Hand-over after the visit to the national postal service

They are renewing the container lifts and tippers in their sorting halls and will tender for the drives: AC servo motors, 3,000 a year. Several machine builders will fit them, so every motor must interchange.

**Rating.** 2 kW at 1000 rpm on 200 V: 19.1 N m rated, 44 N m peak, 2000 rpm at most. The drives give 18.5 A continuous and 42 A peak. Brakes are on the machine.

**Mounting.** 180 mm square flange, spigot 114.3 0/-0.025 and 3.2 mm proud, four M12 bolts on a 200 mm circle, tightened from the motor's side with a straight key. Plain shaft 35 +0.01/0, 79 mm long. It carries belt pulleys and reducers: 1470 N across its end and 490 N along it. The main bearings should last 20,000 h at that load and rated speed.

**Room.** At most 230 mm behind the mounting face. Nothing higher than 160 mm above the shaft's axis, plugs not counted. One fitter with a hoist strap handles it, so 21 kg at most.

**Connections.** The cables are already in the halls. They end in MIL-DTL-5015 plugs: power 22-22 and encoder 20-29. Both must leave on the same side.

**Position.** Absolute, 15 bits a turn, with turns counted through a power cut. The drive supplies 5 V and a 3.6 V battery. Their own fitters must be able to change the encoder with the motor still on the machine.

**Surroundings.** Halls up to 40 °C, full of paper dust that has choked every fan they had, so no fan. The machines are hosed down: IP67 with plugs fitted. At the shaft, proof against oil and splashes is enough. Insulation class F, with a type-test report in the tender.

We are an electrical-machine works with machining, welding, winding, electronics and assembly shops. Regular suppliers cover forgings, castings, profiles, pressings, gears, plastics, rubber, springs and surface treatment.

## Design

Distances x run from the mounting face toward the encoder.

**1. What the loads ask**

The 1470 N acts at the shaft's end, 99.5 mm in front of the middle of the front bearing. The bearings stand 127 mm apart. The rear one takes 1470 × 99.5 / 127 = 1150 N and the front one 2620 N. The front bearing also takes the 490 N of thrust. Rated power is 19.1 N m × 104.7 rad/s = 2.0 kW.

**2. Magnets on a short, wide rotor**

- An induction motor of 2.2 kW with six poles comes in frame size 112. Its body is about 220 mm across and would cover the M12 bolts on their 200 mm circle.
- A magnet rotor 94 mm across and 70 mm long needs a shear of 19.1 / (2π × 0.047² × 0.07) = 20 kPa, which suits still-air cooling.
- A slimmer rotor of 70 mm needs 70 × (47/35)² = 126 mm of length. That adds 56 mm and breaks the 230 mm limit.

There are eight poles, each of two N40SH tiles. At 2000 rpm a 30 g tile pulls outward with 0.03 × 209² × 0.0445 = 58 N, so a 0.5 mm glass band holds the tiles as well as the glue. The running gap is 0.75 mm.

**3. A winding that turns smoothly at low speed**

Twelve concentrated coils would have shorter ends, but cogging then has only 24 periods a turn. With 36 slots and eight poles it has 72, one every 5°, and each is weaker. The second row of tiles is turned 2.5°, half a period, so the two rows oppose each other. A moulded ring between the rows sets that angle.

Each of the 36 coils has eight turns of four 1.0 mm wires, which gives 96 turns a phase. Seven turns of 1.06 mm would fall just short, with about 19.0 N m at 18.5 A and 43 N m at 42 A. The eight need 32 × 1.0² / (28 × 1.06²) = 1.02 times the room of the seven.

- The torque constant is estimated at 1.22 N m/A. At 2000 rpm the line voltage induced is then √3 × 1.22 × 209 / 3 = 147 V, below the 200 V supply.
- Hot, 18.5 A give about 21.7 N m, so 19.1 N m take 18.5 × 19.1 / 21.7 = 16.3 A.
- Current density is then 16.3 / 3.14 mm² = 5.2 A/mm².
- Hot copper loss is 3 × 16.3² × 0.19 Ω = 150 W. The drive's full 18.5 A would make 195 W, so its overload trip is planned at 16.7 A. That makes 3 × 16.7² × 0.19 Ω = 159 W and, by these estimates, just covers the 2% of torque that a changed encoder may cost.

Liners, separators, wedges and phase papers are class F polyester laminate.

**4. A housing that cools without a fan and leaves the bolts free**

A cast-iron housing loses on mass. Frame, flange and rear bracket come to about 3.7 kg in aluminium and 6 kg more in iron, which takes the motor past 21 kg.

The frame is a finned 6063-T6 extrusion, 178 mm over its arms. Its corners are cut back to a 172 mm circle, 14 mm from each M12 bolt's axis, so a straight key passes. A one-piece cast housing would need deep cores for the same shape. The extrusion brings its fins and bolt passages from the press, and its stator seat and end registers are finished in one chucking.

The stator is 160.2 mm across in a 160 mm bore. At 100 °C aluminium outgrows steel by 160 × 11×10⁻⁶ × 80 = 0.14 mm, so 0.06 mm of grip remains at nominal size. A 4 mm pin in a notch clocks the stack.

Four M10 bolts hold flange, frame and bracket together. Tightened to 10 N m they give about 5 kN each. The joint would tip open at 20 kN × 0.089 m = 1780 N m, and the rear bearing's load puts 1150 N × 0.1285 m = 148 N m on it. The bolts are a special 145 mm long: 140 would leave only 10 mm of thread in the aluminium, and 150 would stand 1 mm out of the mounting face.

**5. A front bearing that reaches into the winding**

The front bearing is a sealed 6308. Its hub reaches 9.7 mm into the front end turns, which shortens the motor. A retainer clamps the outer ring, and a collar and a circlip hold the inner one, so it takes thrust both ways. The rear 6305 floats against a wave spring, because shaft and frame grow differently.

The C45 shaft's nominal stress is highest at its 35 mm shoulder: 32 × 1470 × 76 / (π × 35³) = 27 MPa in bending.

The end registers can be at most 0.056 mm loose. That alone can put the rotor 0.028 mm off centre, 4% of the gap.

**6. An encoder that fitters can change**

A disc fixed straight on the motor shaft would be shorter, but changing it would mean setting a 0.15 mm reading gap in a dusty hall. The encoder therefore has its own spindle and bearings, and the gap is set on the bench with a shim.

A flexible coupling would twist between motor and disc. A stiff slit sleeve joins the shafts, and the encoder's housing hangs on a thin spring plate that follows sideways and resists turning.

With the brake open a container can fall, so a spare must find its zero with the brake shut and no current in the motor. A 0.8 mm pin in the encoder's shaft therefore enters the sleeve's 1 mm slit. A jig has set the slit to the rotor's poles, and the disc's zero is set to the pin on the bench. The pin's play allows 1°, the frame's on its bolts 0.8°, and the jigs and the plate's slots about 1°. That makes some 3°, or 12° electrical with four pole pairs, and costs 1 − cos 12° = 2% of the torque.

The glass disc has 1024 lines, each split into 32, which makes 32,768 counts (15 bits). A magnet in the spindle's end serves the turn counter.

**7. Two connectors on top, on gaskets and earthed**

The power receptacle's solder cups reach 15 mm below its seat, so it stands on a 25 mm pedestal over a window in the frame. The signal receptacle sits on the encoder cover.

Rubber under the pedestal would cut its earth path. Two inner feet stand on bare milled pads and stop the gasket at 1.6 mm from 2. Toothed washers under the receptacles' screws bond the shells. O-rings of 1.5 mm seal both registers with 20% squeeze.

Inside, three 3.2 mm phase leads rise through the window, and the earth lead goes to its own screw on a bare pad. A 12-wire harness has a loop, so the cover can be drawn back to reach its plug.

**8. Making 3,000 a year**

- Front flange: gravity die cast A356, since its 18 mm sections would trap gas under high pressure. Turned on both sides.
- Rear bracket, encoder cover, pedestal: pressure die cast A380 with draft. Joint faces and seats are machined, holes drilled and tapped.
- Laminations: 140 sheets of 0.5 mm M400-50A, stamped and welded in four outer grooves.
- Shaft, rotor core, balance rings, retainer, coupling and the encoder's turned pieces: from bar or tube. Shaft seats are ground between centres.
- Tie bolts: cold headed, with rolled thread and knurl.
- Magnet spacer, dust ring: moulded PBT-GF30.
- Slot films and gaskets: cut on steel-rule dies.
- Spring plate: laser cut.
- Bought: bearings, seals, magnets, code disc, sensor, receptacles and standard screws.

**9. Assembly and service**

1. Stack, line, wind, wedge, lace and varnish the stator. Slide the hot frame over it, pin in notch.
2. Shrink the core on the shaft, fit rings, spacer, tiles and band, then magnetise and balance.
3. Add retainer, bearings and coupling. Hold the rotor with direct current in a jig stator while the coupling's slit is set and its first screw tightened. Add the front flange, and guide the rotor into the stator.
4. Fit the rear bracket and tighten the tie bolts.
5. Fit earth lug and pedestal, and solder the leads with the receptacle lifted.
6. Slide the encoder on, its pin in the coupling's slit, and clamp it. Hold the rotor with direct current, turn the encoder to its zero in the spring plate's slots and tighten the plate's screws. Close the cover.

To change an encoder, remove four cover screws, the plug, one clamp screw and two plate screws. The brake stays shut, and a short key reaches the clamp screw from any side. Turn the spare's shaft until its pin meets the slit, and set the plate's screws in the middle of their slots. The spare counts turns from nothing, so the lift's reference must be taken again before it works.

**10. Check against the brief**

| Target | Verdict |
|---|---|
| 19.1 N m at 18.5 A | Met by estimate: 1.22 × 18.5 = 22.6 before friction and iron loss, and 22.6 × 0.96 = 21.7 if it falls like the peak below. Not shown at the trip's 16.7 A: 19.6 is too close for an estimate, so the trip's setting waits for the hot measurement |
| 44 N m at 42 A | Not shown: 1.22 × 42 = 51.2 before losses. These and hot magnets may take 4%, which leaves 51.2 × 0.96 = 49. Saturation of the teeth at 42 A is still to be worked out; with a changed encoder's 2% it may take a tenth at most |
| 2000 rpm on 200 V | To be tested under load |
| 1470 N and 490 N | Met: 27 MPa in the shaft, or 108 with a notch factor of 4, against some 250 MPa of bending fatigue strength; 2620 N on the front bearing, whose static rating is 24 kN; 490 N against about 6 kN of clamping by the retainer's screws |
| 20,000 h | Not shown: the front bearing's fatigue life is more than 50,000 h at a 40 kN rating, but its grease may give out sooner. The grease's life at the bearing's running temperature must be worked out before release |
| 230 mm behind the face | Met: 206.5 |
| 160 mm above the axis | Met: 145.4 over the shipping cap |
| 21 kg | Met by estimate: 18.5 |
| Flange, shaft, bolts, plugs on one side | Met: flange 180; spigot 114.275 to 114.300, 3.2 proud; shaft 79 long from the mounting face, its outer 76 at 35.000 to 35.010; M12 cap heads need 9 mm of the 14 beside the frame; both plugs on top |
| 15 bits, turns kept, 5 V and 3.6 V supply | Resolution met; counting on the battery to be tested |
| Encoder changed in place | Torque not shown yet, with the brake shut: the pin brings a spare within some 3° of its zero, which leaves 21.7 × cos 12° = 21.2 N m at 18.5 A, and 21.2 × 16.7 / 18.5 = 19.1 N m at the overload trip's 16.7 A. That has no margin: the trip must be set from the measured torque, and the change tried, before release |
| No fan, 40 °C, class F | No fan: met. Temperature rise and insulation class to be proved in the type test, whose report the tender still lacks |
| IP67 | Missed as listed: the receptacles are class A, not sealed against water. Sealed ones that mate with the halls' plugs must replace them, then be tested; the shaft's lip seal keeps out only oil and splashes |

Weak spots, all still open:

- There is no temperature sensor, so overload protection rests on the drive. That can't feel a motor overheating under paper dust, which can catch fire. A thermistor in the end turns must stop the drive. This need is missed. Still to be worked out are the way of its two wires through the rear bracket to free pins of the signal receptacle, their slack for drawing the cover back, and the drive's input for them.
- The receptacles' gaskets have no metal stop, so their squeeze depends on the screws' torque. Metal stops must be added to hold them at 0.8 mm.
- With the stack at its lower limit, 160.18 mm, only 0.04 mm of grip remains at 100 °C, and the bore's own tolerance takes from that. The bore has no limits yet, and H7 could take it all: a tighter bore or a larger stack must be specified.

The model that follows has no thermistor, sealed receptacles, gasket stops or limits for the stator's bore yet, and that holds up its release. Next:

1. Try an encoder change on the motor, with the brake shut.
2. Ask the postal service whether its encoder cables have two wires for the thermistor.
3. Wind a stator and measure it hot at 18.5 A and 42 A, and at 2000 rpm.

design.py (build123d, millimetres) builds the pieces and their assembly, and ends with product, the parts list, where each made piece names the folder of its shop programs. Its other words: bodies: what moves as one, the first standing still; joins: how the copies of a body hold; joints: a tree, each at 0 in the pose drawn; flexible: thin and springy; cables: drawn only; order: each copy with the way it comes from, and how far; show: about six seconds of the product at work; stands: false if it is held, hung or bolted down; mounted: what a wall, door or bench holds; carries: the load of its use; yearly: how many are made in a year; spec: the ratings, loads, sizes and flows of such a product; drives: what moves each axis; tools: tool points with their payload; tolerances: datums, sizes and fits that matter, by piece. Part 1 of 3:

FILE: design.py
"""AC servo motor: 2 kW at 1000 rpm, 200 V, 180 mm flange, 15-bit absolute encoder.

Names that end in _X are distances behind the mounting face. A piece on the motor's axis is built
along its own Z, which points to the encoder; its Y is up, and angles run from its X toward its Y.
"""
import functools
import itertools
import math

from build123d import *


FLANGE, FLANGE_R, FLANGE_T = 180, 30, 18
AXIS_HEIGHT = FLANGE / 2
MOUNT_PCD, MOUNT_D = 200, 13.5
SPIGOT_D, SPIGOT_H = 114.29, 3.2
FLANGE_STOCK = 1.5  # machining stock of the gravity casting
NOSE_X, NOSE_D, NOSE_RECESS_X = -2, 72, 1  # boss round the shaft seal; both lie behind the shaft's shoulder, so that a hub pushed home turns free
SEAL_D, SEAL_W, SEAL_STOP_D = 62, 7, 56  # DIN 3760 seat for 38 x 62 x 7
HUB_D, HUB_RELIEF_D, HUB_RELIEF = 108, 77, 2.5
WEB_FRONT_X, WEB_REAR_X, FLANGE_RIBS = 4, 11, 8
RETAINER_PCD, RETAINER_SPOT_X, RETAINER_SPOT_D, SEAL_WASHER_T = 99, 4, 8, 1
LEAD = 0.5  # lead-in chamfer of seats, spigots and shaft ends

# ---- Frame ----
FRAME_X, FRAME_L = 19, 120.5
FRAME, ARM, BARREL_D = 178, 110.6, 172  # a cross of two arms round a barrel
FINS, FIN_PITCH, FIN_T = 15, 7.7, 2.6
SHALLOW_GROOVE = 1.6  # where a tie bolt passes behind the fins
STRIP, STRIP_GROOVE, STRIP_GROOVE_DEPTH = 59, 4, 3
FLUTE_R, FLUTE_SUNK, FLUTE_PITCH = 0.5, 0.35, 1.45
TIE_PCD, TIE_ANGLE, TIE_HOLE = 184, 30, 10.5
TIE_PASSAGE = 12  # as extruded: 1 of room round each bolt for the profile's tolerance
KNURLS, KNURL_DEPTH, KNURL_Z, KNURL_H = 56, 0.15, 1, 7.5  # on the tie bolts' heads
TIE_D, TIE_HEAD_D, TIE_HEAD_H, TIE_KEY = 10, 16, 10, 8  # M10 with the head of ISO 4762
TIE_SOCKET, TIE_HEAD_EDGE = 5.5, 0.9
TIE_L, TIE_THREAD_L, TIE_FILLET = 145, 32, 0.4  # a special length: 1.5 diameters in the flange, and short of its face
REGISTER_D, REGISTER_H, REGISTER_PLAY = 164, 5.5, 0.02  # a transition fit, unpainted
CORD, GLAND_D, GLAND_W, GLAND_AT, GLAND_LEAD = 1.5, 161.6, 2, 2.7, 1.4  # O-ring 160 x 1.5 in each register, squeezed 20%
FRAME_FRONT_BORE = 158  # leaves the stator's shoulder
WINDOW_X, WINDOW_L, WINDOW_W, WINDOW_R = 121, 24, 18, 5.5  # way of the phase leads
EARTH_X, EARTH_Y, LUG_REACH, LUG_BARREL, LUG_SHEET = 91.5, -12, 15.2, 5.6, 0.9  # earth screw and its JIS R5.5-4 lug
BARE_DEPTH, EARTH_PAD_W, FOOT_PAD_D = 0.3, 10, 14  # milled, unpainted pads under the earth lug and the pedestal's feet

# ---- Rear bracket ----
BRACKET_X = FRAME_X + FRAME_L
BRACKET_T, PAD_H, PAD, WASHER_T = 5, 7, 20, 2.5
SEAT_H, SEAT_D, SEAT_HALF = 24, 92, 47.5  # the raised seat of the encoder cover
LOBE_LONG, LOBE_SHORT, LOBE_R = 30.5, 21, 3  # its four lobes, each with a screw in its longer end
BLOCK_W, BLOCK_TOP = 40, 64
JACK_ANGLE = 60  # two M5 holes to push the bracket off
COVER_PCD, COVER_ANGLE = 100, 60
COVER_THREAD, POST_THREAD, SEAT_WALL = 8, 6, 3
PAD_INNER_R = 72  # the pads are faced down to this radius
DIE_STOCK = 0.6  # machining stock of the die castings
REAR_HUB_D, REAR_FLOOR, COUPLING_HOLE = 70, 19.5, 23
LINK_RECESS = 2  # leaves 2.6 of air behind the winding's laced connections
PILOT_D, PILOT_BORE, PILOT_H = 77.2, 62, 2  # ring that centres the cover
STOP_D = 81.4  # step on which the cover's rim stops when its gasket is squeezed

# ---- Encoder cover ----
GASKET_T, GASKET_GAP = 1, 0.8  # as cut, as squeezed
COVER_X = BRACKET_X + SEAT_H + GASKET_GAP
COVER_L, RIM_T, CUP_D = 42, 5.5, 83
COVER_FIN_PITCH, COVER_FIN_T, RAY_TIP = 8.7, 2.9, 45
RAY_PITCH = 9  # degrees; leaves die steel beside the straight fins
COVER_WALL, COVER_ROOF, SIGNAL_HOLE = 2.5, 5, 30
SIGNAL_TAP, POWER_TAP, TAP_WALL, TAP_BOSS = 5.6, 5, 8, 5.4  # the receptacles' screw holes are blind

# ---- Pedestal and receptacles: MIL-DTL-5015 box receptacles, shells 22 and 20 ----
POWER_X, SIGNAL_X = 115, 185
FOOT_T, FOOT_GAP = 2, 1.6  # the pedestal's gasket as cut, as squeezed
PEDESTAL_H, PEDESTAL_KNEE, KNEE_R, PEDESTAL_TOP = 25, 10, 6, 42
PEDESTAL_FRONT, PEDESTAL_REAR, PEDESTAL_W = 32.5, 24, 52
PEDESTAL_WALL, PEDESTAL_ROOF, POWER_HOLE = 3, 5, 35
FEET_Y, FEET_W, FEET_T, FEET_IN, FEET_OUT = 13, 8, 4, 9.2, 17.5  # the pedestal's inner feet, which stand on bare metal and earth it
PEDESTAL_FOOT, FEET_H = FRAME / 2 + FOOT_GAP, FOOT_GAP + BARE_DEPTH
POWER_SEAT = PEDESTAL_FOOT + PEDESTAL_H + GASKET_GAP
SIGNAL_SEAT = BLOCK_TOP + GASKET_GAP
POWER_PLATE, POWER_PLATE_T, POWER_PITCH, POWER_GASKET = 41.3, 3, 31.8, 43
SIGNAL_PLATE, SIGNAL_PLATE_T, SIGNAL_PITCH, SIGNAL_GASKET = 38.1, 2.4, 29.4, 41
POWER_THREAD, SIGNAL_THREAD, BARREL_H = 34.9, 31.75, 19  # 1-3/8-18 and 1-1/4-18 UNEF
TOOTHED_T = 0.4  # washers under the receptacles' screws, which bond the shells to the motor
POWER_PIN, SHELL_DEPTH, CUP_DEPTH = 4.9, 11, 15
POWER_KEY, SIGNAL_KEY = 90, 180  # where the shells' keys point; on the mating face the pins of inserts 22-22 and 20-29 run clockwise from the key
POWER_CAP, SIGNAL_CAP = (38.2, 22.5, 24, 26), (34.8, 21.5, 25.8, 27.6)  # diameter; height of shoulder, crown and drip
LABEL_T = 0.2
RATING_LABEL, RATING_X = (36, 26), 49
WARNING_LABEL, TAG_LABEL, TAG_Y = (27, 36), (18, 9.5), 55.5

# ---- Stator: 36 slots, two-layer lap winding in star ----
STACK_X, SHEETS, SHEET_T = 44, 140, 0.5
STACK_L = SHEETS * SHEET_T
MIDDLE_X, STACK_END_X = STACK_X + STACK_L / 2, STACK_X + STACK_L
STATOR_D, STATOR_GRIP, STATOR_BORE = 160, 0.2, 95.5
PIN_X, PIN_D, PIN_L, PIN_GRIP, NOTCH_W, NOTCH_DEPTH = 104, 4, 10, 0.02, 4.2, 2  # ISO 2338 pin, pressed into the frame first: the stack's notch runs along it
SLOTS, TOOTH_W, SLOT_MOUTH, SLOT_TOP, SLOT_CENTRE = 36, 4.6, 2.4, 48.8, 67.5
SEAMS, SEAM_ANGLE, SEAM_R, SEAM_SUNK = 4, 45, 2.5, 1.2  # grooves for the stack's welds
LINER_T, LINER_PROUD, SLOT_CORNER = 0.25, 2, 0.3  # the liner runs up to the corner under the tooth's tip
WEDGE_T, SEPARATOR_T, LAP, CREASE_R = 0.35, 0.25, 3.5, 0.5  # both are a U whose legs lap the liner
SLOT_MIDDLE = 61.3  # where the separator parts the slot into two layers of the same area
COIL_SPAN, END_TURN = 4, 21  # slots; height of the end turns
FLARE_FROM, FLARE_TO, FLARE = 2.3, 3.8, (3.4, 2.6)  # beyond the stack each layer first steps outward, clear of the wedge's way; by its inner and outer face
SLANT_FROM, SLANT_TO, SLANT_ANGLE = 6, 16, 16  # then it slants round to the knuckle
END_LAYERS = (57, 66), (66.8, 75.8)  # radii of the two layers, pressed out clear of the hub
PAPER_T, PAPER_LEGS = 0.25, ((57.7, 65.9), (67.4, 75.6))  # phase papers and layer bands; radii of a paper's two legs
PAPER_CREASE = SLANT_TO + 0.3  # above the stack, where a paper's head ends
LACING_W, LACING_T, LACING_LOOPS = 2, 0.3, 12
LEAD_D, LEAD_RISES = 3.2, (7, 7.5, 15.5)  # leads U, V and W, and where they meet the end turns; in this order they turn the shaft anticlockwise, seen from the load
LINK_D, LINK_RADII, LEAD_COILS, STAR_COILS = 3.6, (70.4, 66.4, 62.4), (7, 8, 9), (4, 5, 6)  # the winding's connections: four wires in a glass sleeve

# ---- Rotor: eight poles of two tiles, the rows skewed against cogging ----
POLES, MAGNET_T, MAGNET_L, MAGNET_ARC, SKEW = 8, 4, 35, 37, 2.5
SPACER_T, SPACER_WALL, FINGER_L, FINGER_W = 2, 2.2, 10, 5.8  # ring between the rows, whose fingers set pole pitch and skew
MAGNET_SEAT_L = 2 * MAGNET_L + SPACER_T + 0.5
CORE_D, CORE_BORE, CORE_GRIP = 85, 45, 0.05  # shrunk on at 220 C; the grip bears 2500 N m
RING_BORE, RING_W, RING_GRIP, BAND_T = 70, 4, 0.12, 0.5
CORE_L = MAGNET_SEAT_L + 2 * RING_W
CORE_X = MIDDLE_X - CORE_L / 2
FRONT_BEARING, FRONT_BEARING_X = (40, 90, 23), 9  # 6308, fixed
REAR_BEARING, REAR_BEARING_X = (25, 62, 17), 139  # 6305, floating
FRONT_SHOULDER_X = FRONT_BEARING_X + FRONT_BEARING[2]
RETAINER_D, RETAINER_BORE, RETAINER_T, RETAINER_LIP, RETAINER_LIP_D = 107, 78, 4, 1, FRONT_BEARING[1] - 0.2
RETAINER_GAP = 0.3  # the retainer stands clear of the hub, so that its lip always clamps the outer ring
SEAT_PLAY = 0.02  # H7 seats of the outer rings
SHAFT_D, SHAFT_OUT, SHOULDER_X = 35, 79, -3
SEAL_LEAD_D, SEAL_LEAD_L = 36.6, 1.5  # 25 degree lead-in of the seal's land
SEAL_LAND_D, COLLAR_D, NECK_D, BEARING_GRIP = 38, 50, 32, 0.01  # k5 seats
CLIP_D, CLIP_T, CLIP_GROOVE = 37.5, 1.75, 1.85  # DIN 471 for 40
STUB_D, STUB_X, STUB_END_X, STUB_PLAY = 8, 157.5, 165.5, 0.02
CENTRE_D, STUB_CENTRE_D = 6, 2.5  # centre holes in the shaft's ends

# ---- Encoder: 1024 lines and code tracks, read through a glass disc and a reticle ----
COUPLING_D, COUPLING_NOSE_D, COUPLING_NOSE, SLIT = 18, 10.4, 2, 1  # a slit sleeve that clamps both shafts
CLAMP_XS, CLAMP_OFFSET, CLAMP_SEAT, CLAMP_HEAD_D = (161.5, 170), 6.6, 2.5, 5  # its two M2.5 screws
ZERO_PIN_X, ZERO_PIN_D, ZERO_PIN_L, ZERO_PIN_IN, ZERO_PIN_GRIP = 173, 0.8, 5, 1, 0.01  # in the encoder's shaft, from this radius outward; it enters the coupling's slit and so sets a spare's zero
ENCODER_FACE_X, ENCODER_D, ENCODER_HUB_D, ENCODER_LIP, ENCODER_LIP_D, ENCODER_PLATE = 188, 62, 22, 1, 13.5, 5
SMALL_BEARING, BEARING_GAP = (8, 16, 5), 2  # two of 688, preloaded back to back by a wave washer between their outer rings
SMALL_BEARING_X = ENCODER_FACE_X - 2 * SMALL_BEARING[2] - BEARING_GAP
SPINDLE_X, SPINDLE_END_X, TABLE_D, TABLE_T = 166, 193.5, 19, 1.2
TURN_MAGNET_D, TURN_MAGNET_T, TURN_POCKET_D = 6, 3, 6.1  # in the spindle's end, for the turn counter
DETECTOR_T, DETECTOR_IN, DETECTOR_OUT, DETECTOR_ARC = 0.8, 11.5, 29, 104
DETECTOR_PILOT_D = 2 * DETECTOR_IN - 0.1  # collar that holds the detector board at the tracks' radius
SENSOR, RETICLE = (5, 7, 0.9), (4, 6, 0.7)
READ_GAP, SHIM_T = 0.15, 0.3  # from reticle to disc; the shim under the spindle's collar is picked to give it
SENSOR_X = ENCODER_FACE_X + DETECTOR_T
DISC_X = SENSOR_X + SENSOR[2] + RETICLE[2] + READ_GAP
DISC_D, DISC_BORE, DISC_T, TRACK_R = 43, 10, 1.5, 18.5
LEAF_T, LEAF_SIDE, LEAF_BORE, LEAF_PCD, POST_PCD, POST_L = 0.5, 44, 26, 52, 70, 16
BEAM_W, BEAM_SPAN, BEAM_SLOT, LEAF_NECK = 0.8, 36, 1.2, 5  # the spring plate's four beams
LEAF_GAP = 1  # spacers leave the spring plate room to flex both ways
LEAF_X = ENCODER_FACE_X - ENCODER_PLATE - LEAF_GAP - LEAF_T
DUST_H, DUST_WALL, HOLDER_W, HOLDER_IN, HOLDER_FROM, HOLDER_T = 6.5, 1.5, 9, 14, 5.5, 3.2
EMITTER_D, EMITTER_L, EMITTER_SEAT = 4.7, 6.2, 11.3  # TO-46 can with its lens; height of the tube that its flange stops on
BOARD_X, BOARD_T, BOARD_PCD, BOARD_ANGLES = ENCODER_FACE_X + DUST_H, 1.6, 54, (30, 150, 210, 330)
DETECTOR_PCD, DETECTOR_ANGLES = 51, (226, 316)
HEADER_R, HEADER_ANGLE, HEADER_ROWS, HEADER_PITCH = 25, 296, 5, 1.27
SOCKET_Y, SOCKET_PINS, SOCKET_PITCH = 25, 12, 1.25  # JST GH
HEADER_NETS = ["+5V", "GND", "A", "GND", "B", "CS", "Z", "SCK", "MISO", "MOSI"]
EMITTER_PADS, EMITTER_HOLE = ((-8, -16), (8, -16)), 0.8

# ---- Limits of the fits, under and over the size as drawn ----
SHAFT_LIMITS, SPIGOT_LIMITS = (-0.005, 0.005), (-0.015, 0.01)  # 35 +0.01/0 and 114.3 0/-0.025
FRONT_JOURNAL_LIMITS, REAR_JOURNAL_LIMITS = (-0.008, 0.003), (-0.008, 0.001)  # 40 k5 and 25 k5
FRONT_SEAT_LIMITS, REAR_SEAT_LIMITS = (-0.02, 0.015), (-0.02, 0.01)  # 90 H7 and 62 H7
REGISTER_BORE_LIMITS, REGISTER_LIMITS = (-0.014, 0.026), (-0.01, 0.02)  # 164 J7 in the frame, 164 0/-0.03 on flange and bracket
STATOR_LIMITS, RING_LIMITS = (-0.02, 0.1), (-0.015, 0.015)  # frame and balance rings keep their grip up to 100 C

UP, DOWN = (Align.CENTER, Align.CENTER, Align.MIN), (Align.CENTER, Align.CENTER, Align.MAX)


def polar(r, angle):
    return r * math.cos(math.radians(angle)), r * math.sin(math.radians(angle))


def circle_of(pcd, angles):
    return [polar(pcd / 2, a) for a in angles]


def square_of(pitch):
    return [(x * pitch / 2, y * pitch / 2) for x, y in ((-1, -1), (1, -1), (1, 1), (-1, 1))]


def quarters(angle):
    return [angle + 90 * k for k in range(4)]


MOUNT_HOLES = circle_of(MOUNT_PCD, quarters(45))
TIE_HOLES = circle_of(TIE_PCD, quarters(TIE_ANGLE))
JACK_HOLES = circle_of(TIE_PCD, (JACK_ANGLE, JACK_ANGLE + 180))
RETAINER_HOLES = circle_of(RETAINER_PCD, quarters(45))
COVER_HOLES = circle_of(COVER_PCD, quarters(COVER_ANGLE))
POST_HOLES = circle_of(POST_PCD, (0, 180))
LEAF_HOLES = circle_of(LEAF_PCD, (90, 270))
BOARD_HOLES = circle_of(BOARD_PCD, BOARD_ANGLES)
DETECTOR_HOLES = circle_of(DETECTOR_PCD, DETECTOR_ANGLES)
FEET_HOLES = [(0, -FEET_Y), (0, FEET_Y)]
FOOT_PADS = [(POWER_X, y) for _, y in FEET_HOLES]
FRAME_TAPS = [*FOOT_PADS, (EARTH_X, EARTH_Y)]
EARTH_ANGLE = math.degrees(math.atan2(POWER_PIN - EARTH_Y, POWER_X - POWER_PIN - EARTH_X))  # the lug points at pin D
EARTH_PAD_END = [a + b for a, b in zip((EARTH_X, EARTH_Y), polar(LUG_REACH + 1 - EARTH_PAD_W / 2, EARTH_ANGLE))]
SIGNAL_PINS = dict(zip("ABCDEFGHJKLMNPRST", circle_of(16.4, [SIGNAL_KEY - a for a in range(15, 360, 30)]) + circle_of(7.8, [SIGNAL_KEY - a for a in range(0, 360, 72)])))


def half_section(points, radius=0, rounded=()):
    """A face through (r, z) points, to be revolved about Z; the corners at the places in rounded get the radius."""
    with BuildSketch(Plane.XZ) as section:
        Polygon(*points, align=None)
        if radius:
            fillet([v for v in section.vertices() if any(math.dist((v.X, v.Y), points[k]) < 1e-6 for k in rounded)], radius)
    return section.sketch


def ring_section(bore, outside, z0, z1, edge=LEAD):
    """Half section of a ring with its four edges chamfered."""
    a, b = bore / 2, outside / 2
    return half_section([(a + edge, z0), (b - edge, z0), (b, z0 + edge), (b, z1 - edge), (b - edge, z1), (a + edge, z1), (a, z1 - edge), (a, z0 + edge)])


def at_height(points, z):
    return Locations(*[(x, y, z) for x, y in points])


def cross_outline(z, arm=ARM, barrel=BARREL_D, radius=1.5):
    """The frame's outline without its fins, which flange and bracket follow."""
    with BuildSketch(Plane.XY.offset(z)) as outline:
        Rectangle(FRAME, arm)
        Rectangle(arm, FRAME)
        Circle(barrel / 2)
        fillet(outline.vertices(), radius)
    return outline.sketch


def seat_outline(z, wall=0):
    """Outline of the encoder seat, its gasket and the cover's rim."""
    half, long, short = SEAT_HALF - wall, LOBE_LONG - wall, LOBE_SHORT - wall
    with BuildSketch(Plane.XY.offset(z)) as outline:
        Circle(SEAT_D / 2 - wall)
        with PolarLocations(0, 3, start_angle=180, angular_range=270):
            Polygon((0, -long), (half, -long), (half, short), (0, short), align=None)
        Rectangle(long, half, align=Align.MIN)
        Rectangle(BLOCK_W - 2 * wall, BLOCK_TOP - wall, align=(Align.CENTER, Align.MIN))
        fillet(outline.vertices().filter_by_position(Axis.Y, -SEAT_HALF, SEAT_HALF), LOBE_R - wall / 2)
        fillet(outline.vertices().group_by(Axis.Y)[-1], 1.5)
    return outline.sketch


def keyhole(z, d, width, top, radius):
    """A circle with the connector block on it: the cover's outside, or the opening in its gasket."""
    with BuildSketch(Plane.XY.offset(z)) as outline:
        Circle(d / 2)
        Rectangle(width, top, align=(Align.CENTER, Align.MIN))
        fillet(outline.vertices(), radius)
    return outline.sketch


# ---------------------------------------------------------------- housing

HUB_END_X = FRONT_SHOULDER_X + RETAINER_LIP - RETAINER_GAP
FRONT_SEAT_R, REAR_SEAT_R = (FRONT_BEARING[1] + SEAT_PLAY) / 2, (REAR_BEARING[1] + SEAT_PLAY) / 2
SEAL_STOP_X = NOSE_X + SEAL_W
# Turned contours as (radius, z), each from where the tool enters.
FLANGE_REGISTER = [((REGISTER_D - REGISTER_PLAY) / 2 - LEAD, FRAME_X + REGISTER_H), ((REGISTER_D - REGISTER_PLAY) / 2, FRAME_X + REGISTER_H - LEAD), ((REGISTER_D - REGISTER_PLAY) / 2, FRAME_X)]
FLANGE_BORE = [(FRONT_SEAT_R + LEAD, HUB_END_X), (FRONT_SEAT_R, HUB_END_X - LEAD), (FRONT_SEAT_R, FRONT_BEARING_X), (HUB_RELIEF_D / 2, FRONT_BEARING_X),
               (HUB_RELIEF_D / 2, FRONT_BEARING_X - HUB_RELIEF), (SEAL_STOP_D / 2, FRONT_BEARING_X - HUB_RELIEF), (SEAL_STOP_D / 2, SEAL_STOP_X)]
FLANGE_SPIGOT = [(SPIGOT_D / 2 - LEAD, -SPIGOT_H), (SPIGOT_D / 2, LEAD - SPIGOT_H), (SPIGOT_D / 2, 0)]
FLANGE_SEAL_SEAT = [(SEAL_D / 2 + LEAD, NOSE_X), (SEAL_D / 2, NOSE_X + 2 * LEAD), (SEAL_D / 2, SEAL_STOP_X), (SEAL_STOP_D / 2, SEAL_STOP_X)]


def gland_section(z):
    """The O-ring's groove in a register."""
    return half_section([(GLAND_D / 2, z - GLAND_W / 2), (REGISTER_D / 2 + 1, z - GLAND_W / 2), (REGISTER_D / 2 + 1, z + GLAND_W / 2), (GLAND_D / 2, z + GLAND_W / 2)])


@functools.cache
def flange_casting():
    s, parting = FLANGE_STOCK, FLANGE_T - 1
    spigot, hub, register = SPIGOT_D / 2 + s, HUB_D / 2, REGISTER_D / 2
    with BuildPart() as casting:
        for height, draft in ((-parting - s, 1.5), (FLANGE_T - parting, 35)):
            with BuildSketch(Plane.XY.offset(parting)):
                RectangleRounded(FLANGE, FLANGE, FLANGE_R)
            extrude(amount=height, taper=draft)
        extrude(cross_outline(FLANGE_T, ARM + 2, BARREL_D + 2), amount=FRAME_X + s - FLANGE_T, taper=15)
        # Register ring, bearing hub and spigot
        revolve(half_section([(0, FLANGE_T), (register + s + 0.3, FLANGE_T), (register + s, FRAME_X + REGISTER_H + s), (0, FRAME_X + REGISTER_H + s)]), Axis.Z)
        revolve(half_section([(0, -s), (0, -SPIGOT_H - s), (spigot, -SPIGOT_H - s), (spigot + 0.2, -s)]), Axis.Z)
        revolve(half_section([(0, FLANGE_T), (hub + 2, FLANGE_T), (hub + 2, HUB_END_X + s), (0, HUB_END_X + s)]), Axis.Z)
        revolve(half_section([(hub + 0.6, parting), (register - 3.6, parting), (register - 3, HUB_END_X + s), (hub, HUB_END_X + s)], 1.5, (0, 1)), Axis.Z, mode=Mode.SUBTRACT)
        with BuildPart(mode=Mode.SUBTRACT) as pockets:  # between the ribs
            with BuildSketch(Plane.XY.offset(parting)) as sectors:
                Circle(register - 5.5)
                Circle(hub + 2.5, mode=Mode.SUBTRACT)
                with PolarLocations(0, FLANGE_RIBS):
                    Rectangle(register, 5, align=(Align.MIN, Align.CENTER), mode=Mode.SUBTRACT)
                fillet(sectors.vertices(), 3.5)
            extrude(amount=WEB_REAR_X - parting, taper=5)
            fillet(pockets.edges().group_by(Axis.Z)[0], 2)
        # The recess round the spigot, and the one inside it
        revolve(half_section([(spigot + 0.2, -s), (spigot + 0.7, WEB_FRONT_X), (77, WEB_FRONT_X), (78, -s)], 2, (1, 2)), Axis.Z, mode=Mode.SUBTRACT)
        revolve(half_section([(NOSE_D / 2, NOSE_X - s), (NOSE_D / 2 + 0.5, NOSE_RECESS_X), (53.5, NOSE_RECESS_X), (54, -SPIGOT_H - s), (0, -SPIGOT_H - s), (0, NOSE_X - s)], 1.5, (1, 2)), Axis.Z, mode=Mode.SUBTRACT)
        bore, seal, stop = FRONT_BEARING[1] / 2 - s, SEAL_D / 2 - s, SEAL_STOP_D / 2 - s
        revolve(half_section([(0, -SPIGOT_H - s), (seal, -SPIGOT_H - s), (seal - 0.4, SEAL_STOP_X - s), (stop, SEAL_STOP_X - s), (stop - 0.3, FRONT_BEARING_X - 1), (HUB_RELIEF_D / 2 - s - 1, FRONT_BEARING_X - 1),
                              (HUB_RELIEF_D / 2 - s, FRONT_BEARING_X + s), (bore - 0.9, FRONT_BEARING_X + s), (bore, HUB_END_X + s), (0, HUB_END_X + s)], 1, (2, 5, 7)), Axis.Z, mode=Mode.SUBTRACT)
    return casting.part


def make_front_flange():
    far, top = FLANGE, HUB_END_X + 5
    with BuildPart() as flange:
        add(flange_casting())
        revolve(half_section([(0, -10), (0, top), (far, top), (far, FRAME_X), *FLANGE_REGISTER[::-1], (70, FRAME_X + REGISTER_H), (70, HUB_END_X), *FLANGE_BORE, *FLANGE_SEAL_SEAT[-2::-1],
                              (NOSE_D / 2 + 2, NOSE_X), (NOSE_D / 2 + 2, -SPIGOT_H), *FLANGE_SPIGOT, (far, 0), (far, -10)]), Axis.Z, mode=Mode.SUBTRACT)
        revolve(gland_section(FRAME_X + GLAND_AT), Axis.Z, mode=Mode.SUBTRACT)
        with Locations(*MOUNT_HOLES):
            Hole(MOUNT_D / 2)
        with Locations(*TIE_HOLES):  # M10
            Hole(5)
        with Locations(*RETAINER_HOLES):
            Hole(2.25)
        with at_height(RETAINER_HOLES, RETAINER_SPOT_X):
            Cylinder(RETAINER_SPOT_D / 2, 10, align=DOWN, mode=Mode.SUBTRACT)
    return flange.part


@functools.cache
def frame_section():
    """The extrusion's outside, with the holes for the tie bolts."""
    half, barrel, arm = FRAME / 2, BARREL_D / 2, ARM / 2
    groove, out = FIN_PITCH - FIN_T, FLUTE_R - FLUTE_SUNK
    with BuildSketch() as section:
        Rectangle(FRAME, ARM)
        Rectangle(ARM, FRAME)
        Circle(barrel)
        for side in (1, -1):
            for k in range(FINS - 1):
                y = (k - (FINS - 2) / 2) * FIN_PITCH
                floor = half - SHALLOW_GROOVE if k >= FINS - 3 else math.sqrt(barrel ** 2 - (abs(y) - groove / 4) ** 2)
                with Locations((side * (floor + 15), side * y)):
                    RectangleRounded(30, groove, 0.7 if k >= FINS - 3 else 1.6, mode=Mode.SUBTRACT)
        with GridLocations(STRIP + STRIP_GROOVE, FRAME, 2, 2):
            RectangleRounded(STRIP_GROOVE, 2 * STRIP_GROOVE_DEPTH, 1, mode=Mode.SUBTRACT)
        fillet([v for v in section.vertices() if max(abs(v.X), abs(v.Y)) > half - 1e-6 or abs(math.hypot(v.X, v.Y) - barrel) < 1e-6], 0.8)
        # Fine flutes: beside the top strip, on both walls of each corner recess, and on its floor
        wall = [math.sqrt(barrel ** 2 - arm ** 2) + 1.7 + FLUTE_PITCH * k for k in range(14)]
        flutes = [(STRIP / 2 + STRIP_GROOVE + 1.6 + FLUTE_PITCH * k, half + out) for k in range(9)]
        flutes += [(arm + out, w) for w in wall] + [(w, arm + out) for w in wall]
        flutes += [polar(barrel + out, 45 + math.degrees(FLUTE_PITCH / barrel) * k) for k in range(-4, 5)]
        with Locations(*[(sx * x, sy * y) for x, y in flutes for sx in (1, -1) for sy in (1, -1)]):
            Circle(FLUTE_R, mode=Mode.SUBTRACT)
        with Locations(*TIE_HOLES):
            Circle(TIE_PASSAGE / 2, mode=Mode.SUBTRACT)
    return section.sketch


REGISTER_DEPTH = REGISTER_H + 0.5
FRAME_FRONT = [(REGISTER_D / 2 + LEAD, 0), (REGISTER_D / 2, GLAND_LEAD), (REGISTER_D / 2, REGISTER_DEPTH), (FRAME_FRONT_BORE / 2, REGISTER_DEPTH)]
FRAME_REAR = [*[(r, FRAME_L - z) for r, z in FRAME_FRONT[:3]], (STATOR_D / 2 + LEAD, FRAME_L - REGISTER_DEPTH), (STATOR_D / 2, FRAME_L - REGISTER_DEPTH - 2 * LEAD),
              (STATOR_D / 2, STACK_X - FRAME_X), (FRAME_FRONT_BORE / 2, STACK_X - FRAME_X)]


def make_frame():
    top = Plane(origin=(0, FRAME / 2, -FRAME_X), x_dir=(0, 0, 1), z_dir=(0, 1, 0))
    with BuildPart() as frame:
        extrude(frame_section(), amount=FRAME_L)
        revolve(half_section([(0, 0), *FRAME_FRONT, *FRAME_REAR[::-1], (0, FRAME_L)]), Axis.Z, mode=Mode.SUBTRACT)
        with BuildSketch(top):
            with Locations((WINDOW_X, 0)):
                RectangleRounded(WINDOW_L, WINDOW_W, WINDOW_R)
            with Locations(*FRAME_TAPS):  # M4, for the pedestal and the earth lug
                Circle(2)
            with Locations((PIN_X, 0)):
                Circle((PIN_D - PIN_GRIP) / 2)
        extrude(amount=-15, mode=Mode.SUBTRACT)
        with BuildSketch(top):
            SlotArc(Edge.make_line((EARTH_X, EARTH_Y), EARTH_PAD_END), EARTH_PAD_W)
            with Locations(*FOOT_PADS):
                Circle(FOOT_PAD_D / 2)
        extrude(amount=-BARE_DEPTH, mode=Mode.SUBTRACT)
    return frame.part


BRACKET_REGISTER = [(r, FRAME_X - z) for r, z in FLANGE_REGISTER]
BRACKET_BORE = [(REAR_SEAT_R + LEAD, -REGISTER_H), (REAR_SEAT_R, LEAD - REGISTER_H), (REAR_SEAT_R, REAR_FLOOR), (COUPLING_HOLE / 2, REAR_FLOOR), (COUPLING_HOLE / 2, SEAT_H)]
BRACKET_PILOT = [(PILOT_D / 2 - LEAD, SEAT_H + PILOT_H), (PILOT_D / 2, SEAT_H + PILOT_H - LEAD), (PILOT_D / 2, SEAT_H + GASKET_GAP), (STOP_D / 2, SEAT_H + GASKET_GAP), (STOP_D / 2, SEAT_H)]


def screw_leads():
    """Cored leads of the holes for the cover's screws and the tie bolts."""
    with BuildPart() as leads:
        with at_height(COVER_HOLES, SEAT_H + DIE_STOCK):
            Cone(1.15, 1.55, COVER_THREAD, align=DOWN)
        with at_height(TIE_HOLES, -DIE_STOCK):
            Cone(4.1, 4.7, PAD_H + 2 * DIE_STOCK, align=UP)
    return leads.part


@functools.cache
def bracket_casting():
    s, register, hub, bore = DIE_STOCK, REGISTER_D / 2, REAR_HUB_D / 2, REAR_BEARING[1] / 2 - DIE_STOCK
    front, recess = -REGISTER_H - s, LINK_RECESS
    with BuildPart() as casting:
        extrude(cross_outline(-s), amount=BRACKET_T + s, taper=2)
        fillet(casting.edges().group_by(Axis.Z)[-1], 0.8)
        with BuildSketch():  # bolt pads
            with PolarLocations(0, 4):
                with Locations(((FRAME - PAD) / 2 - 0.15, (ARM - PAD) / 2 - 0.15)):
                    RectangleRounded(PAD, PAD, 2)
        extrude(amount=PAD_H + s, taper=2)
        extrude(seat_outline(BRACKET_T), amount=SEAT_H + s - BRACKET_T, taper=1.2)
        revolve(half_section([(PILOT_BORE / 2 - 0.3, SEAT_H), (STOP_D / 2 + s + 0.6, SEAT_H), (STOP_D / 2, SEAT_H + PILOT_H + s), (PILOT_BORE / 2, SEAT_H + PILOT_H + s)]), Axis.Z)
        # Register ring, and the recess that clears the end turns
        revolve(half_section([(0, -s), (0, front), (register + s, front), (register + s + 0.2, -s)]), Axis.Z)
        revolve(half_section([(hub, front), (hub + 0.5, recess), (register - 4, recess), (register - 3.5, front)], 1.5, (2,)), Axis.Z, mode=Mode.SUBTRACT)
        # Pockets that core the seat out round the bearing hub, between two ribs
        with BuildPart(mode=Mode.SUBTRACT):
            with BuildSketch(Plane.XY.offset(recess)) as pockets:
                add(seat_outline(0, SEAT_WALL))
                Circle(hub + 0.5, mode=Mode.SUBTRACT)
                Rectangle(FRAME, 5.5, mode=Mode.SUBTRACT)
                fillet([v for v in pockets.vertices() if abs(v.Y) < 4], 1.6)
            extrude(amount=REAR_FLOOR - recess + 1, taper=2.2)
            with at_height(COVER_HOLES, SEAT_H - COVER_THREAD - 3):  # bosses for the cover's screws
                Cone(4, 4.5, SEAT_H - BRACKET_T, align=UP, mode=Mode.SUBTRACT)
        add(screw_leads(), mode=Mode.SUBTRACT)
        revolve(half_section([(0, front), (bore, front), (bore - 0.8, REAR_FLOOR - s), (COUPLING_HOLE / 2 - s, REAR_FLOOR - s), (COUPLING_HOLE / 2 - s - 0.4, SEAT_H + s), (0, SEAT_H + s)], 1, (2,)), Axis.Z, mode=Mode.SUBTRACT)
    return casting.part


def make_rear_bracket():
    far = FLANGE
    with BuildPart() as bracket:
        add(bracket_casting())
        revolve(half_section([(0, -10), (far, -10), (far, 0), *BRACKET_REGISTER[::-1], *BRACKET_BORE, (COUPLING_HOLE / 2, SEAT_H + PILOT_H), *BRACKET_PILOT, (PAD_INNER_R, SEAT_H), (PAD_INNER_R, PAD_H), (far, PAD_H), (far, 40), (0, 40)]),
                Axis.Z, mode=Mode.SUBTRACT)
        revolve(gland_section(-GLAND_AT), Axis.Z, mode=Mode.SUBTRACT)
        with Locations(*TIE_HOLES):
            Hole(TIE_HOLE / 2)
        with Locations(*JACK_HOLES):  # M5
            Hole(2.5)
        with at_height(COVER_HOLES, SEAT_H):  # M4
            Hole(2, COVER_THREAD)
        with at_height(POST_HOLES, SEAT_H + PILOT_H):  # M2.5
            Hole(1.25, POST_THREAD)
    return bracket.part


def cover_room(z=0):
    """The cover's inside; two ledges under the roof take the receptacle's screws."""
    with BuildSketch(Plane.XY.offset(z)) as room:
        Circle(CUP_D / 2 - COVER_WALL + 0.2)
        Rectangle(BLOCK_W - 2 * COVER_WALL - 1.4, BLOCK_TOP - TAP_WALL, align=(Align.CENTER, Align.MIN))
        Rectangle(SIGNAL_PITCH - TAP_BOSS, BLOCK_TOP - COVER_ROOF + 0.5, align=(Align.CENTER, Align.MIN))
        fillet(room.vertices(), 1.6)
    return room.sketch


def cover_fin(tip, thickness, nose):
    """A drafted fin along X, from inside the cup's wall out to tip, rounded off toward the back."""
    root, end = 25, COVER_L - 0.8
    with BuildPart() as fin:
        for z, back in ((RIM_T - 0.5, 0), (end - nose, 0), (end - 0.3 * nose, 0.3 * nose), (end, nose)):
            lean = (z - RIM_T) * math.tan(math.radians(1))
            with BuildSketch(Plane.XY.offset(z)):
                with Locations(((root + tip - lean - back) / 2, 0)):
                    SlotOverall(tip - lean - back - root, thickness - 2 * lean)
        loft(ruled=True)
    return fin.part


@functools.cache
def cover_casting():
    s = DIE_STOCK
    with BuildPart() as casting:
        extrude(keyhole(-s, CUP_D + 0.4, BLOCK_W, BLOCK_TOP + s + 0.8, 2.5), amount=COVER_L + s, taper=1.1)
        fillet(casting.edges().group_by(Axis.Z)[-1], 1.2)
        extrude(offset(seat_outline(-s), -0.2), amount=RIM_T + s, taper=2)
        with PolarLocations(0, 3, start_angle=180, angular_range=270):
            with GridLocations(0, COVER_FIN_PITCH, 1, 5):
                add(cover_fin(SEAT_HALF - 0.5, COVER_FIN_T, 2))
        rays = [a + RAY_PITCH * k for a in quarters(45) for k in (-1.5, -0.5, 0.5, 1.5)]
        with Locations(*[Rot(0, 0, a) for a in rays if not 45 + RAY_PITCH < a < 135 - RAY_PITCH]):
            add(cover_fin(RAY_TIP, COVER_FIN_T, 2))
        with BuildPart(mode=Mode.SUBTRACT) as room:
            extrude(cover_room(-s), amount=COVER_L - COVER_WALL + s, taper=1.5)
            fillet(room.edges().group_by(Axis.Z)[-1], 0.5)
    return casting.part


def make_encoder_cover():
    top = Plane(origin=(0, BLOCK_TOP, SIGNAL_X - COVER_X), x_dir=(0, 0, 1), z_dir=(0, 1, 0))
    with BuildPart() as cover:
        add(cover_casting())
        split(bisect_by=Plane.XY, keep=Keep.TOP)
        split(bisect_by=top, keep=Keep.BOTTOM)
        with Locations(*COVER_HOLES):
            Hole(2.25)
        with BuildSketch(top):
            Circle(SIGNAL_HOLE / 2)
        extrude(amount=-SHELL_DEPTH, mode=Mode.SUBTRACT)
        with BuildSketch(top):
            with Locations(*square_of(SIGNAL_PITCH)):  # M3
                Circle(1.5)
        extrude(amount=-SIGNAL_TAP, mode=Mode.SUBTRACT)
    return cover.part


def pedestal_reach(foot, z):
    """How far a wall stands from the receptacle's axis: upright to the knee, then leaning in to the receptacle's square."""
    lean = max(z - PEDESTAL_KNEE, 0) / (PEDESTAL_H - PEDESTAL_KNEE)
    return (foot - min(z, PEDESTAL_KNEE) * math.tan(math.radians(2.5))) * (1 - lean) + PEDESTAL_TOP / 2 * lean


def pedestal_section(z, wall=0, radius=3):
    """X runs to the encoder."""
    front, rear, side = (pedestal_reach(foot, z) - wall for foot in (PEDESTAL_FRONT, PEDESTAL_REAR, PEDESTAL_W / 2))
    with BuildSketch(Plane.XY.offset(z)) as section:
        with Locations(((rear - front) / 2, 0)):
            RectangleRounded(front + rear, 2 * side, radius)
    return section.sketch


def pedestal_throat():
    """The opening under the receptacle, which goes down to the inner feet."""
    with BuildPart() as throat:
        with Locations((0, 0, FEET_T)):
            Cone(POWER_HOLE / 2 - 0.8, POWER_HOLE / 2, PEDESTAL_H + DIE_STOCK - FEET_T, align=UP)
    return throat.part


def feet_outline(z, length):
    with BuildSketch(Plane.XY.offset(z)) as feet:
        with GridLocations(0, 2 * FEET_IN + length, 1, 2):
            SlotOverall(length, FEET_W, rotation=90)
    return feet.sketch


@functools.cache
def pedestal_casting():
    s, ceiling = DIE_STOCK, PEDESTAL_H - PEDESTAL_ROOF
    with BuildPart() as casting:
        for plane, feet, mode in ((Plane.XZ, (PEDESTAL_FRONT, PEDESTAL_REAR), Mode.ADD), (Plane.YZ, (PEDESTAL_W / 2, PEDESTAL_W / 2), Mode.INTERSECT)):
            with BuildSketch(plane) as outline:
                Polygon(*[(way * pedestal_reach(foot, z), z) for way, foot in zip((-1, 1), feet) for z in (-s, PEDESTAL_KNEE, PEDESTAL_H + s)[::way]], align=None)
                fillet(outline.vertices().group_by(Axis.Y)[1], KNEE_R)
            extrude(amount=PEDESTAL_W, both=True, mode=mode)
        fillet([edge for edge in casting.edges() if edge.bounding_box().size.Z > 0.1], 2)
        with BuildPart(mode=Mode.SUBTRACT) as room:
            loft([pedestal_section(z, PEDESTAL_WALL, 1.5) for z in (-s, PEDESTAL_KNEE, ceiling)], ruled=True)
            fillet(room.edges().group_by(Axis.Z)[-1], 0.8)
            extrude(feet_outline(-s, 20), amount=ceiling + s, taper=-2, mode=Mode.SUBTRACT)
            with BuildSketch(Plane.XY.offset(PEDESTAL_H - TAP_WALL)):  # bosses for the receptacle's screws
                with PolarLocations(POWER_PITCH / math.sqrt(2) + 5, 4, start_angle=45):
                    SlotCenterToCenter(10, TAP_BOSS)
            extrude(amount=TAP_WALL, taper=-4, mode=Mode.SUBTRACT)
        extrude(feet_outline(-s, 13), amount=-FEET_H, taper=3)
        add(pedestal_throat(), mode=Mode.SUBTRACT)
    return casting.part


def make_pedestal():
    with BuildPart() as pedestal:
        add(pedestal_casting())
        split(bisect_by=Plane.XY.offset(-FEET_H), keep=Keep.TOP)
        split(bisect_by=Plane.XY.offset(PEDESTAL_H), keep=Keep.BOTTOM)
        with BuildSketch():  # the rim is set back for the gasket
            Rectangle(2 * PEDESTAL_W, 2 * PEDESTAL_W)
            Rectangle(2 * FEET_W, 2 * FEET_OUT, mode=Mode.SUBTRACT)
        extrude(amount=-FEET_H, mode=Mode.SUBTRACT)
        with Locations(*FEET_HOLES):
            Hole(2.25)
        with at_height(square_of(POWER_PITCH), PEDESTAL_H):  # M3
            Hole(1.5, POWER_TAP)
    return pedestal.part


def make_bearing_retainer():
    lip, a, b, top = RETAINER_LIP_D / 2, RETAINER_BORE / 2, RETAINER_D / 2, RETAINER_LIP + RETAINER_T
    with BuildPart() as retainer:
        revolve(half_section([(a + LEAD, 0), (lip - LEAD, 0), (lip, LEAD), (lip, RETAINER_LIP), (b - LEAD, RETAINER_LIP), (b, RETAINER_LIP + LEAD), (b, top), (a, top), (a, LEAD)]), Axis.Z)
        with Locations(*RETAINER_HOLES):  # M4
            Hole(2)
    return retainer.part


# ---------------------------------------------------------------- gaskets and labels

def make_pedestal_gasket():
    """It also keeps the phase leads off the edges of the frame's window."""
    band = PEDESTAL_WALL + 0.6
    with BuildPart() as gasket:
        with BuildSketch() as flat:
            add(pedestal_section(0, -0.3, 2))
            with Locations((band - PEDESTAL_FRONT, 0)):  # for the earth lug
                RectangleRounded(21.5, PEDESTAL_W - 2 * band, 2, align=(Align.MIN, Align.CENTER), mode=Mode.SUBTRACT)
            with Locations((WINDOW_X - POWER_X, 0)):
                RectangleRounded(WINDOW_L - 3, WINDOW_W - 4, 3, mode=Mode.SUBTRACT)
            with GridLocations(0, FEET_IN + FEET_OUT, 1, 2):
                RectangleRounded(FEET_W + 0.4, FEET_OUT - FEET_IN + 0.4, 0.5, mode=Mode.SUBTRACT)
        extrude(amount=FOOT_T)
    return gasket.part


def make_cover_gasket():
    with BuildPart() as gasket:
        with BuildSketch():
            add(offset(seat_outline(0), -0.2))
            add(keyhole(0, STOP_D + 0.6, BLOCK_W - 8, BLOCK_TOP - COVER_ROOF, 2.5), mode=Mode.SUBTRACT)
            with PolarLocations(0, 4):  # open notches for the screws
                with Locations((COVER_HOLES[0][0], COVER_HOLES[0][1] + 3)):
                    SlotCenterToCenter(6, 4.2, rotation=90, mode=Mode.SUBTRACT)
        extrude(amount=GASKET_T)
    return gasket.part


def receptacle_gasket(size, hole, pitch):
    with BuildPart() as gasket:
        with BuildSketch():
            RectangleRounded(size, size, 2)
            Circle(hole / 2, mode=Mode.SUBTRACT)
            with Locations(*square_of(pitch)):
                Circle(1.6, mode=Mode.SUBTRACT)
        extrude(amount=GASKET_T)
    return gasket.part


def make_power_gasket():
    return receptacle_gasket(POWER_GASKET, POWER_HOLE, POWER_PITCH)


def make_signal_gasket():
    return receptacle_gasket(SIGNAL_GASKET, SIGNAL_HOLE, SIGNAL_PITCH)


def label(size):
    with BuildPart() as film:
        with BuildSketch():
            RectangleRounded(*size, 1)
        extrude(amount=LABEL_T)
    return film.part


def make_rating_label():
    return label(RATING_LABEL)


def make_warning_label():
    return label(WARNING_LABEL)


def make_encoder_tag():
    return label(TAG_LABEL)


# ---------------------------------------------------------------- stator

SLOT_HALF_ANGLE = 180 / SLOTS
SLOT_R = SLOT_CENTRE * math.sin(math.radians(SLOT_HALF_ANGLE)) - TOOTH_W / 2
SLOT_FLOOR, LINER_TOP, LINER_L = SLOT_CENTRE + SLOT_R, SLOT_TOP + SLOT_CORNER, STACK_L + 2 * LINER_PROUD
WEDGE, SEPARATOR = (SLOT_TOP, 1, WEDGE_T), (SLOT_MIDDLE + SEPARATOR_T, -1, SEPARATOR_T)  # radius of the back, way of the legs, film


def slot_half_width(r, inset=0):
    """Teeth have parallel sides, so the slot widens outward."""
    a = math.radians(SLOT_HALF_ANGLE)
    return r * math.tan(a) - (TOOTH_W / 2 + inset) / math.cos(a)


def slot_trough(top, inset):
    """The slot from top down to its round floor."""
    r, mouth = SLOT_R - inset, slot_half_width(top, inset)
    x, y = polar(r, 90 + SLOT_HALF_ANGLE)
    with BuildSketch() as trough:
        with BuildLine():
            Polyline((SLOT_CENTRE + x, y), (top, mouth), (top, -mouth), (SLOT_CENTRE + x, -y))
            ThreePointArc((SLOT_CENTRE + x, -y), (SLOT_CENTRE + r, 0), (SLOT_CENTRE + x, y))
        make_face()
    return trough.sketch

def make_lamination():
    with BuildSketch() as slot:
        add(slot_trough(SLOT_TOP, 0))
        with Locations((STATOR_BORE / 2, 0)):
            Rectangle(4, SLOT_MOUTH)
    with BuildPart() as sheet:
        with BuildSketch():
            Circle((STATOR_D + STATOR_GRIP) / 2)
            Circle(STATOR_BORE / 2, mode=Mode.SUBTRACT)
            with PolarLocations(0, SLOTS):
                add(slot.sketch, mode=Mode.SUBTRACT)
            with PolarLocations(STATOR_D / 2 + SEAM_R - SEAM_SUNK, SEAMS, start_angle=SEAM_ANGLE):
                Circle(SEAM_R, mode=Mode.SUBTRACT)
            with Locations((0, STATOR_D / 2)):
                Rectangle(NOTCH_W, 2 * NOTCH_DEPTH, mode=Mode.SUBTRACT)
        extrude(amount=SHEET_T)
    return sheet.part


def make_slot_liner():
    with BuildPart() as liner:
        with BuildSketch():
            add(slot_trough(LINER_TOP, 0))
            add(slot_trough(LINER_TOP - 1, LINER_T), mode=Mode.SUBTRACT)
        extrude(amount=LINER_L / 2, both=True)
    return liner.part


def lined_slot(back, tip, inset, radius):
    """The slot between two radii, inset from its flanks, with round corners at the back."""
    with BuildSketch() as room:
        with BuildLine():
            Polyline(*[(r, side * slot_half_width(r, inset)) for r, side in ((back, 1), (back, -1), (tip, -1), (tip, 1))], close=True)
        make_face()
        fillet([v for v in room.vertices() if abs(v.X - back) < 1e-6], radius)
    return room.sketch


def slot_cap(back, way, film):
    """A U of film across the slot, whose legs lie on the liner's flanks."""
    with BuildPart() as cap:
        with BuildSketch():
            add(lined_slot(back, back + way * LAP, LINER_T, CREASE_R + film))
            add(lined_slot(back + way * film, back + way * (LAP + 1), LINER_T + film, CREASE_R), mode=Mode.SUBTRACT)
        extrude(amount=LINER_L / 2, both=True)
    return cap.part


def make_slot_wedge():
    return slot_cap(*WEDGE)


def make_slot_separator():
    return slot_cap(*SEPARATOR)


def bundle_section(z, angle, r0, r1, w0, w1, corner):
    with BuildSketch(Plane.XY.offset(z).rotated((0, 0, angle))) as section:
        Polygon((r0, corner - w0), (r0 + corner, -w0), (r1 - corner, -w1), (r1, corner - w1), (r1, w1 - corner), (r1 - corner, w1), (r0 + corner, w0), (r0, w0 - corner), align=None)
    return section.sketch


def make_coil():
    """Eight turns of four 1.0 wires, drawn as their bundle: one side lies at a slot's mouth, the other on the floor four slots on."""
    half_span, end = COIL_SPAN * SLOT_HALF_ANGLE, STACK_L / 2
    sides = ((-1, SLOT_TOP + WEDGE_T, SLOT_MIDDLE, LINER_T + WEDGE_T, 0.8), (1, SLOT_MIDDLE + SEPARATOR_T, SLOT_FLOOR - LINER_T - 0.3, LINER_T, 1.95))
    (inner, _), (_, outer) = END_LAYERS
    with BuildPart() as coil:
        for (way, r0, r1, film, corner), layer in zip(sides, END_LAYERS):
            widths = slot_half_width(r0, film + 0.03), slot_half_width(min(r1, SLOT_CENTRE - 1.5) - corner, film + 0.03)
            rows = [(FLARE_FROM, half_span, r0, r1, *widths, corner), (FLARE_TO, half_span, r0 + FLARE[0], r1 + FLARE[1], *widths, corner), (SLANT_FROM, SLANT_ANGLE, *layer, 3.8, 4.2, 1.8),
                    ((SLANT_FROM + SLANT_TO) / 2, SLANT_ANGLE / 2, *layer, 4.1, 4.5, 1.8), (SLANT_TO, 0, *layer, 4.2, 4.6, 1.8)]
            loft([bundle_section(z * (end + h), way * angle, *size) for z, part in ((-1, rows[::-1]), (1, rows)) for h, angle, *size in part], ruled=True)
        pitch = [r * math.tan(math.radians(SLOT_HALF_ANGLE)) - PAPER_T / 2 for r in (inner + 1.8, outer - 1.8)]
        knuckle = [(SLANT_TO, 0, 4.2, 4.6), (PAPER_CREASE, 0, *pitch), (END_TURN - 1.8, 0, *pitch), (END_TURN, 5, 2.6, 3)]
        for z in (-1, 1):  # the knuckles are pressed wide, against the phase papers
            loft([bundle_section(z * (end + h), 0, inner + back, outer - back, w0, w1, 1.8) for h, back, w0, w1 in knuckle], ruled=True)
    return coil.part


def paper_head():
    (inner, _), (_, outer) = PAPER_LEGS
    with BuildSketch() as head:
        with Locations((inner, PAPER_CREASE)):
            Rectangle(outer - inner, END_TURN - PAPER_CREASE, align=Align.MIN)
        fillet(head.vertices().group_by(Axis.Y)[-1], 2.5)
    return head.sketch


def paper_leg(r0, r1):
    """The angle of a leg's crease, and its outline below the crease, which keeps to the radii of its layer."""
    slope = math.atan2(polar((r0 + r1) / 2, SLANT_ANGLE)[1], SLANT_TO - SLANT_FROM)
    length = (SLANT_TO - SLANT_FROM - 0.5) / math.cos(slope)
    foot = [math.sqrt(r ** 2 - (length * math.sin(slope)) ** 2) for r in (r0, r1)]
    return math.degrees(slope), [(r0, 0), (foot[0], -length), (foot[1], -length), (r1, 0)]


def make_rear_phase_paper():
    """Lies between two coils of different phases: its head between their knuckles, a leg along each layer."""
    sheet = Plane.XZ.offset(-PAPER_T / 2)
    with BuildPart() as paper:
        with BuildSketch(sheet):
            add(paper_head())
        extrude(amount=PAPER_T)
        for way, (r0, r1) in zip((-1, 1), PAPER_LEGS):
            angle, corners = paper_leg(r0, r1)
            crease = Axis((0, way * (CREASE_R + PAPER_T / 2), PAPER_CREASE), (way, 0, 0))
            with BuildSketch(Plane.XY.offset(PAPER_CREASE)):
                with Locations(((r0 + r1) / 2, 0)):
                    Rectangle(r1 - r0, PAPER_T)
            revolve(axis=crease, revolution_arc=angle)
            with BuildSketch(sheet) as leg:
                with Locations((0, PAPER_CREASE)):
                    Polygon(*corners, align=None)
            add(extrude(amount=PAPER_T, mode=Mode.PRIVATE).rotate(crease, angle))
    return paper.part


def make_front_phase_paper():
    with BuildPart() as paper:
        add(mirror(make_rear_phase_paper(), Plane.XZ, mode=Mode.PRIVATE))
    return paper.part


def make_layer_band():
    """Tape through the coils' eyes, between the two layers where they cross; it laps the separators' ends, and is drawn short of them"""
    between = (END_LAYERS[0][1] + END_LAYERS[1][0] - PAPER_T) / 2
    line = [(SLOT_MIDDLE, FLARE_FROM), (SLOT_MIDDLE + sum(FLARE) / 2, FLARE_TO), (between, SLANT_FROM), (between, SLANT_TO)]
    with BuildPart() as band:
        revolve(half_section([*[(r + PAPER_T, z) for r, z in line], *line[::-1]]), Axis.Z)
    return band.part


def lacing(top):
    """Flat cord that runs round inside the end turns and is hitched round them over every third tooth."""
    inner, outer, low = END_LAYERS[0][0] - 0.15, END_LAYERS[1][1] + 0.1, SLOT_TOP + FLARE[0]
    hank = half_section([(low, LINER_PROUD), (outer, LINER_PROUD), (outer, top), (inner, top), (inner, SLANT_FROM + 0.2), (low, FLARE_TO + 0.2)], 2, (1, 2, 3))
    with BuildPart() as hitch:
        extrude(offset(hank, LACING_T, mode=Mode.PRIVATE), amount=LACING_W / 2, both=True)
        extrude(hank, amount=LACING_W / 2, both=True, mode=Mode.SUBTRACT)
    with BuildPart() as cord:
        revolve(half_section([(inner - 1.5 * LACING_T, SLANT_TO - LACING_W), (inner - LACING_T / 2, SLANT_TO - LACING_W), (inner - LACING_T / 2, SLANT_TO), (inner - 1.5 * LACING_T, SLANT_TO)]), Axis.Z)
        with PolarLocations(0, LACING_LOOPS, start_angle=3 * SLOT_HALF_ANGLE):
            add(hitch.part)
    return cord.part


# ---------------------------------------------------------------- rotor

def stepped(steps, end):
    """(radius, z) contour of a shaft through (diameter, from z) steps, with a lead-in at each outer corner."""
    points = []
    for k, (d, z0) in enumerate(steps):
        before = steps[k - 1][0] if k else 0
        after, z1 = steps[k + 1] if k + 1 < len(steps) else (0, end)
        points += [(d / 2 - LEAD, z0), (d / 2, z0 + LEAD)] if before < d else [(d / 2, z0)]
        points += [(d / 2, z1 - LEAD), (d / 2 - LEAD, z1)] if after < d else [(d / 2, z1)]
    return points


SHAFT_STEPS = [(SHAFT_D + 0.005, -SHAFT_OUT), (SEAL_LAND_D, SHOULDER_X), (FRONT_BEARING[0] + BEARING_GRIP, SEAL_STOP_X + 0.5), (COLLAR_D, FRONT_SHOULDER_X), (CORE_BORE + CORE_GRIP, CORE_X),
               (NECK_D, CORE_X + CORE_L), (REAR_BEARING[0] + BEARING_GRIP, REAR_BEARING_X), (STUB_D - STUB_PLAY, STUB_X)]
SEAL_LEAD = [(SEAL_LEAD_D / 2, SHOULDER_X), (SEAL_LAND_D / 2, SHOULDER_X + SEAL_LEAD_L)]
CENTRE_DEPTH, STUB_CENTRE_DEPTH = (d / 2 / math.tan(math.radians(30)) for d in (CENTRE_D, STUB_CENTRE_D))


def make_shaft():
    with BuildPart() as shaft:
        revolve(half_section([(0, CENTRE_DEPTH - SHAFT_OUT), (CENTRE_D / 2, -SHAFT_OUT), *stepped(SHAFT_STEPS, STUB_END_X), (STUB_CENTRE_D / 2, STUB_END_X), (0, STUB_END_X - STUB_CENTRE_DEPTH)]), Axis.Z)
        with BuildSketch(Plane.XY.offset(FRONT_BEARING_X)):  # circlip groove
            Circle(COLLAR_D / 2)
            Circle(CLIP_D / 2, mode=Mode.SUBTRACT)
        extrude(amount=-CLIP_GROOVE, mode=Mode.SUBTRACT)
        revolve(half_section([*SEAL_LEAD, (SEAL_LAND_D / 2, SHOULDER_X)]), Axis.Z, mode=Mode.SUBTRACT)
    return shaft.part


CORE_STEPS = [(RING_BORE + RING_GRIP, 0), (CORE_D, RING_W), (RING_BORE + RING_GRIP, RING_W + MAGNET_SEAT_L)]


def make_rotor_core():
    bore = CORE_BORE / 2
    with BuildPart() as core:
        revolve(half_section([(bore, LEAD), (bore + LEAD, 0), *stepped(CORE_STEPS, CORE_L), (bore + LEAD, CORE_L), (bore, CORE_L - LEAD)]), Axis.Z)
    return core.part


def make_balance_ring():
    with BuildPart() as ring:
        revolve(ring_section(RING_BORE, CORE_D + 2 * MAGNET_T, 0, RING_W), Axis.Z)
    return ring.part
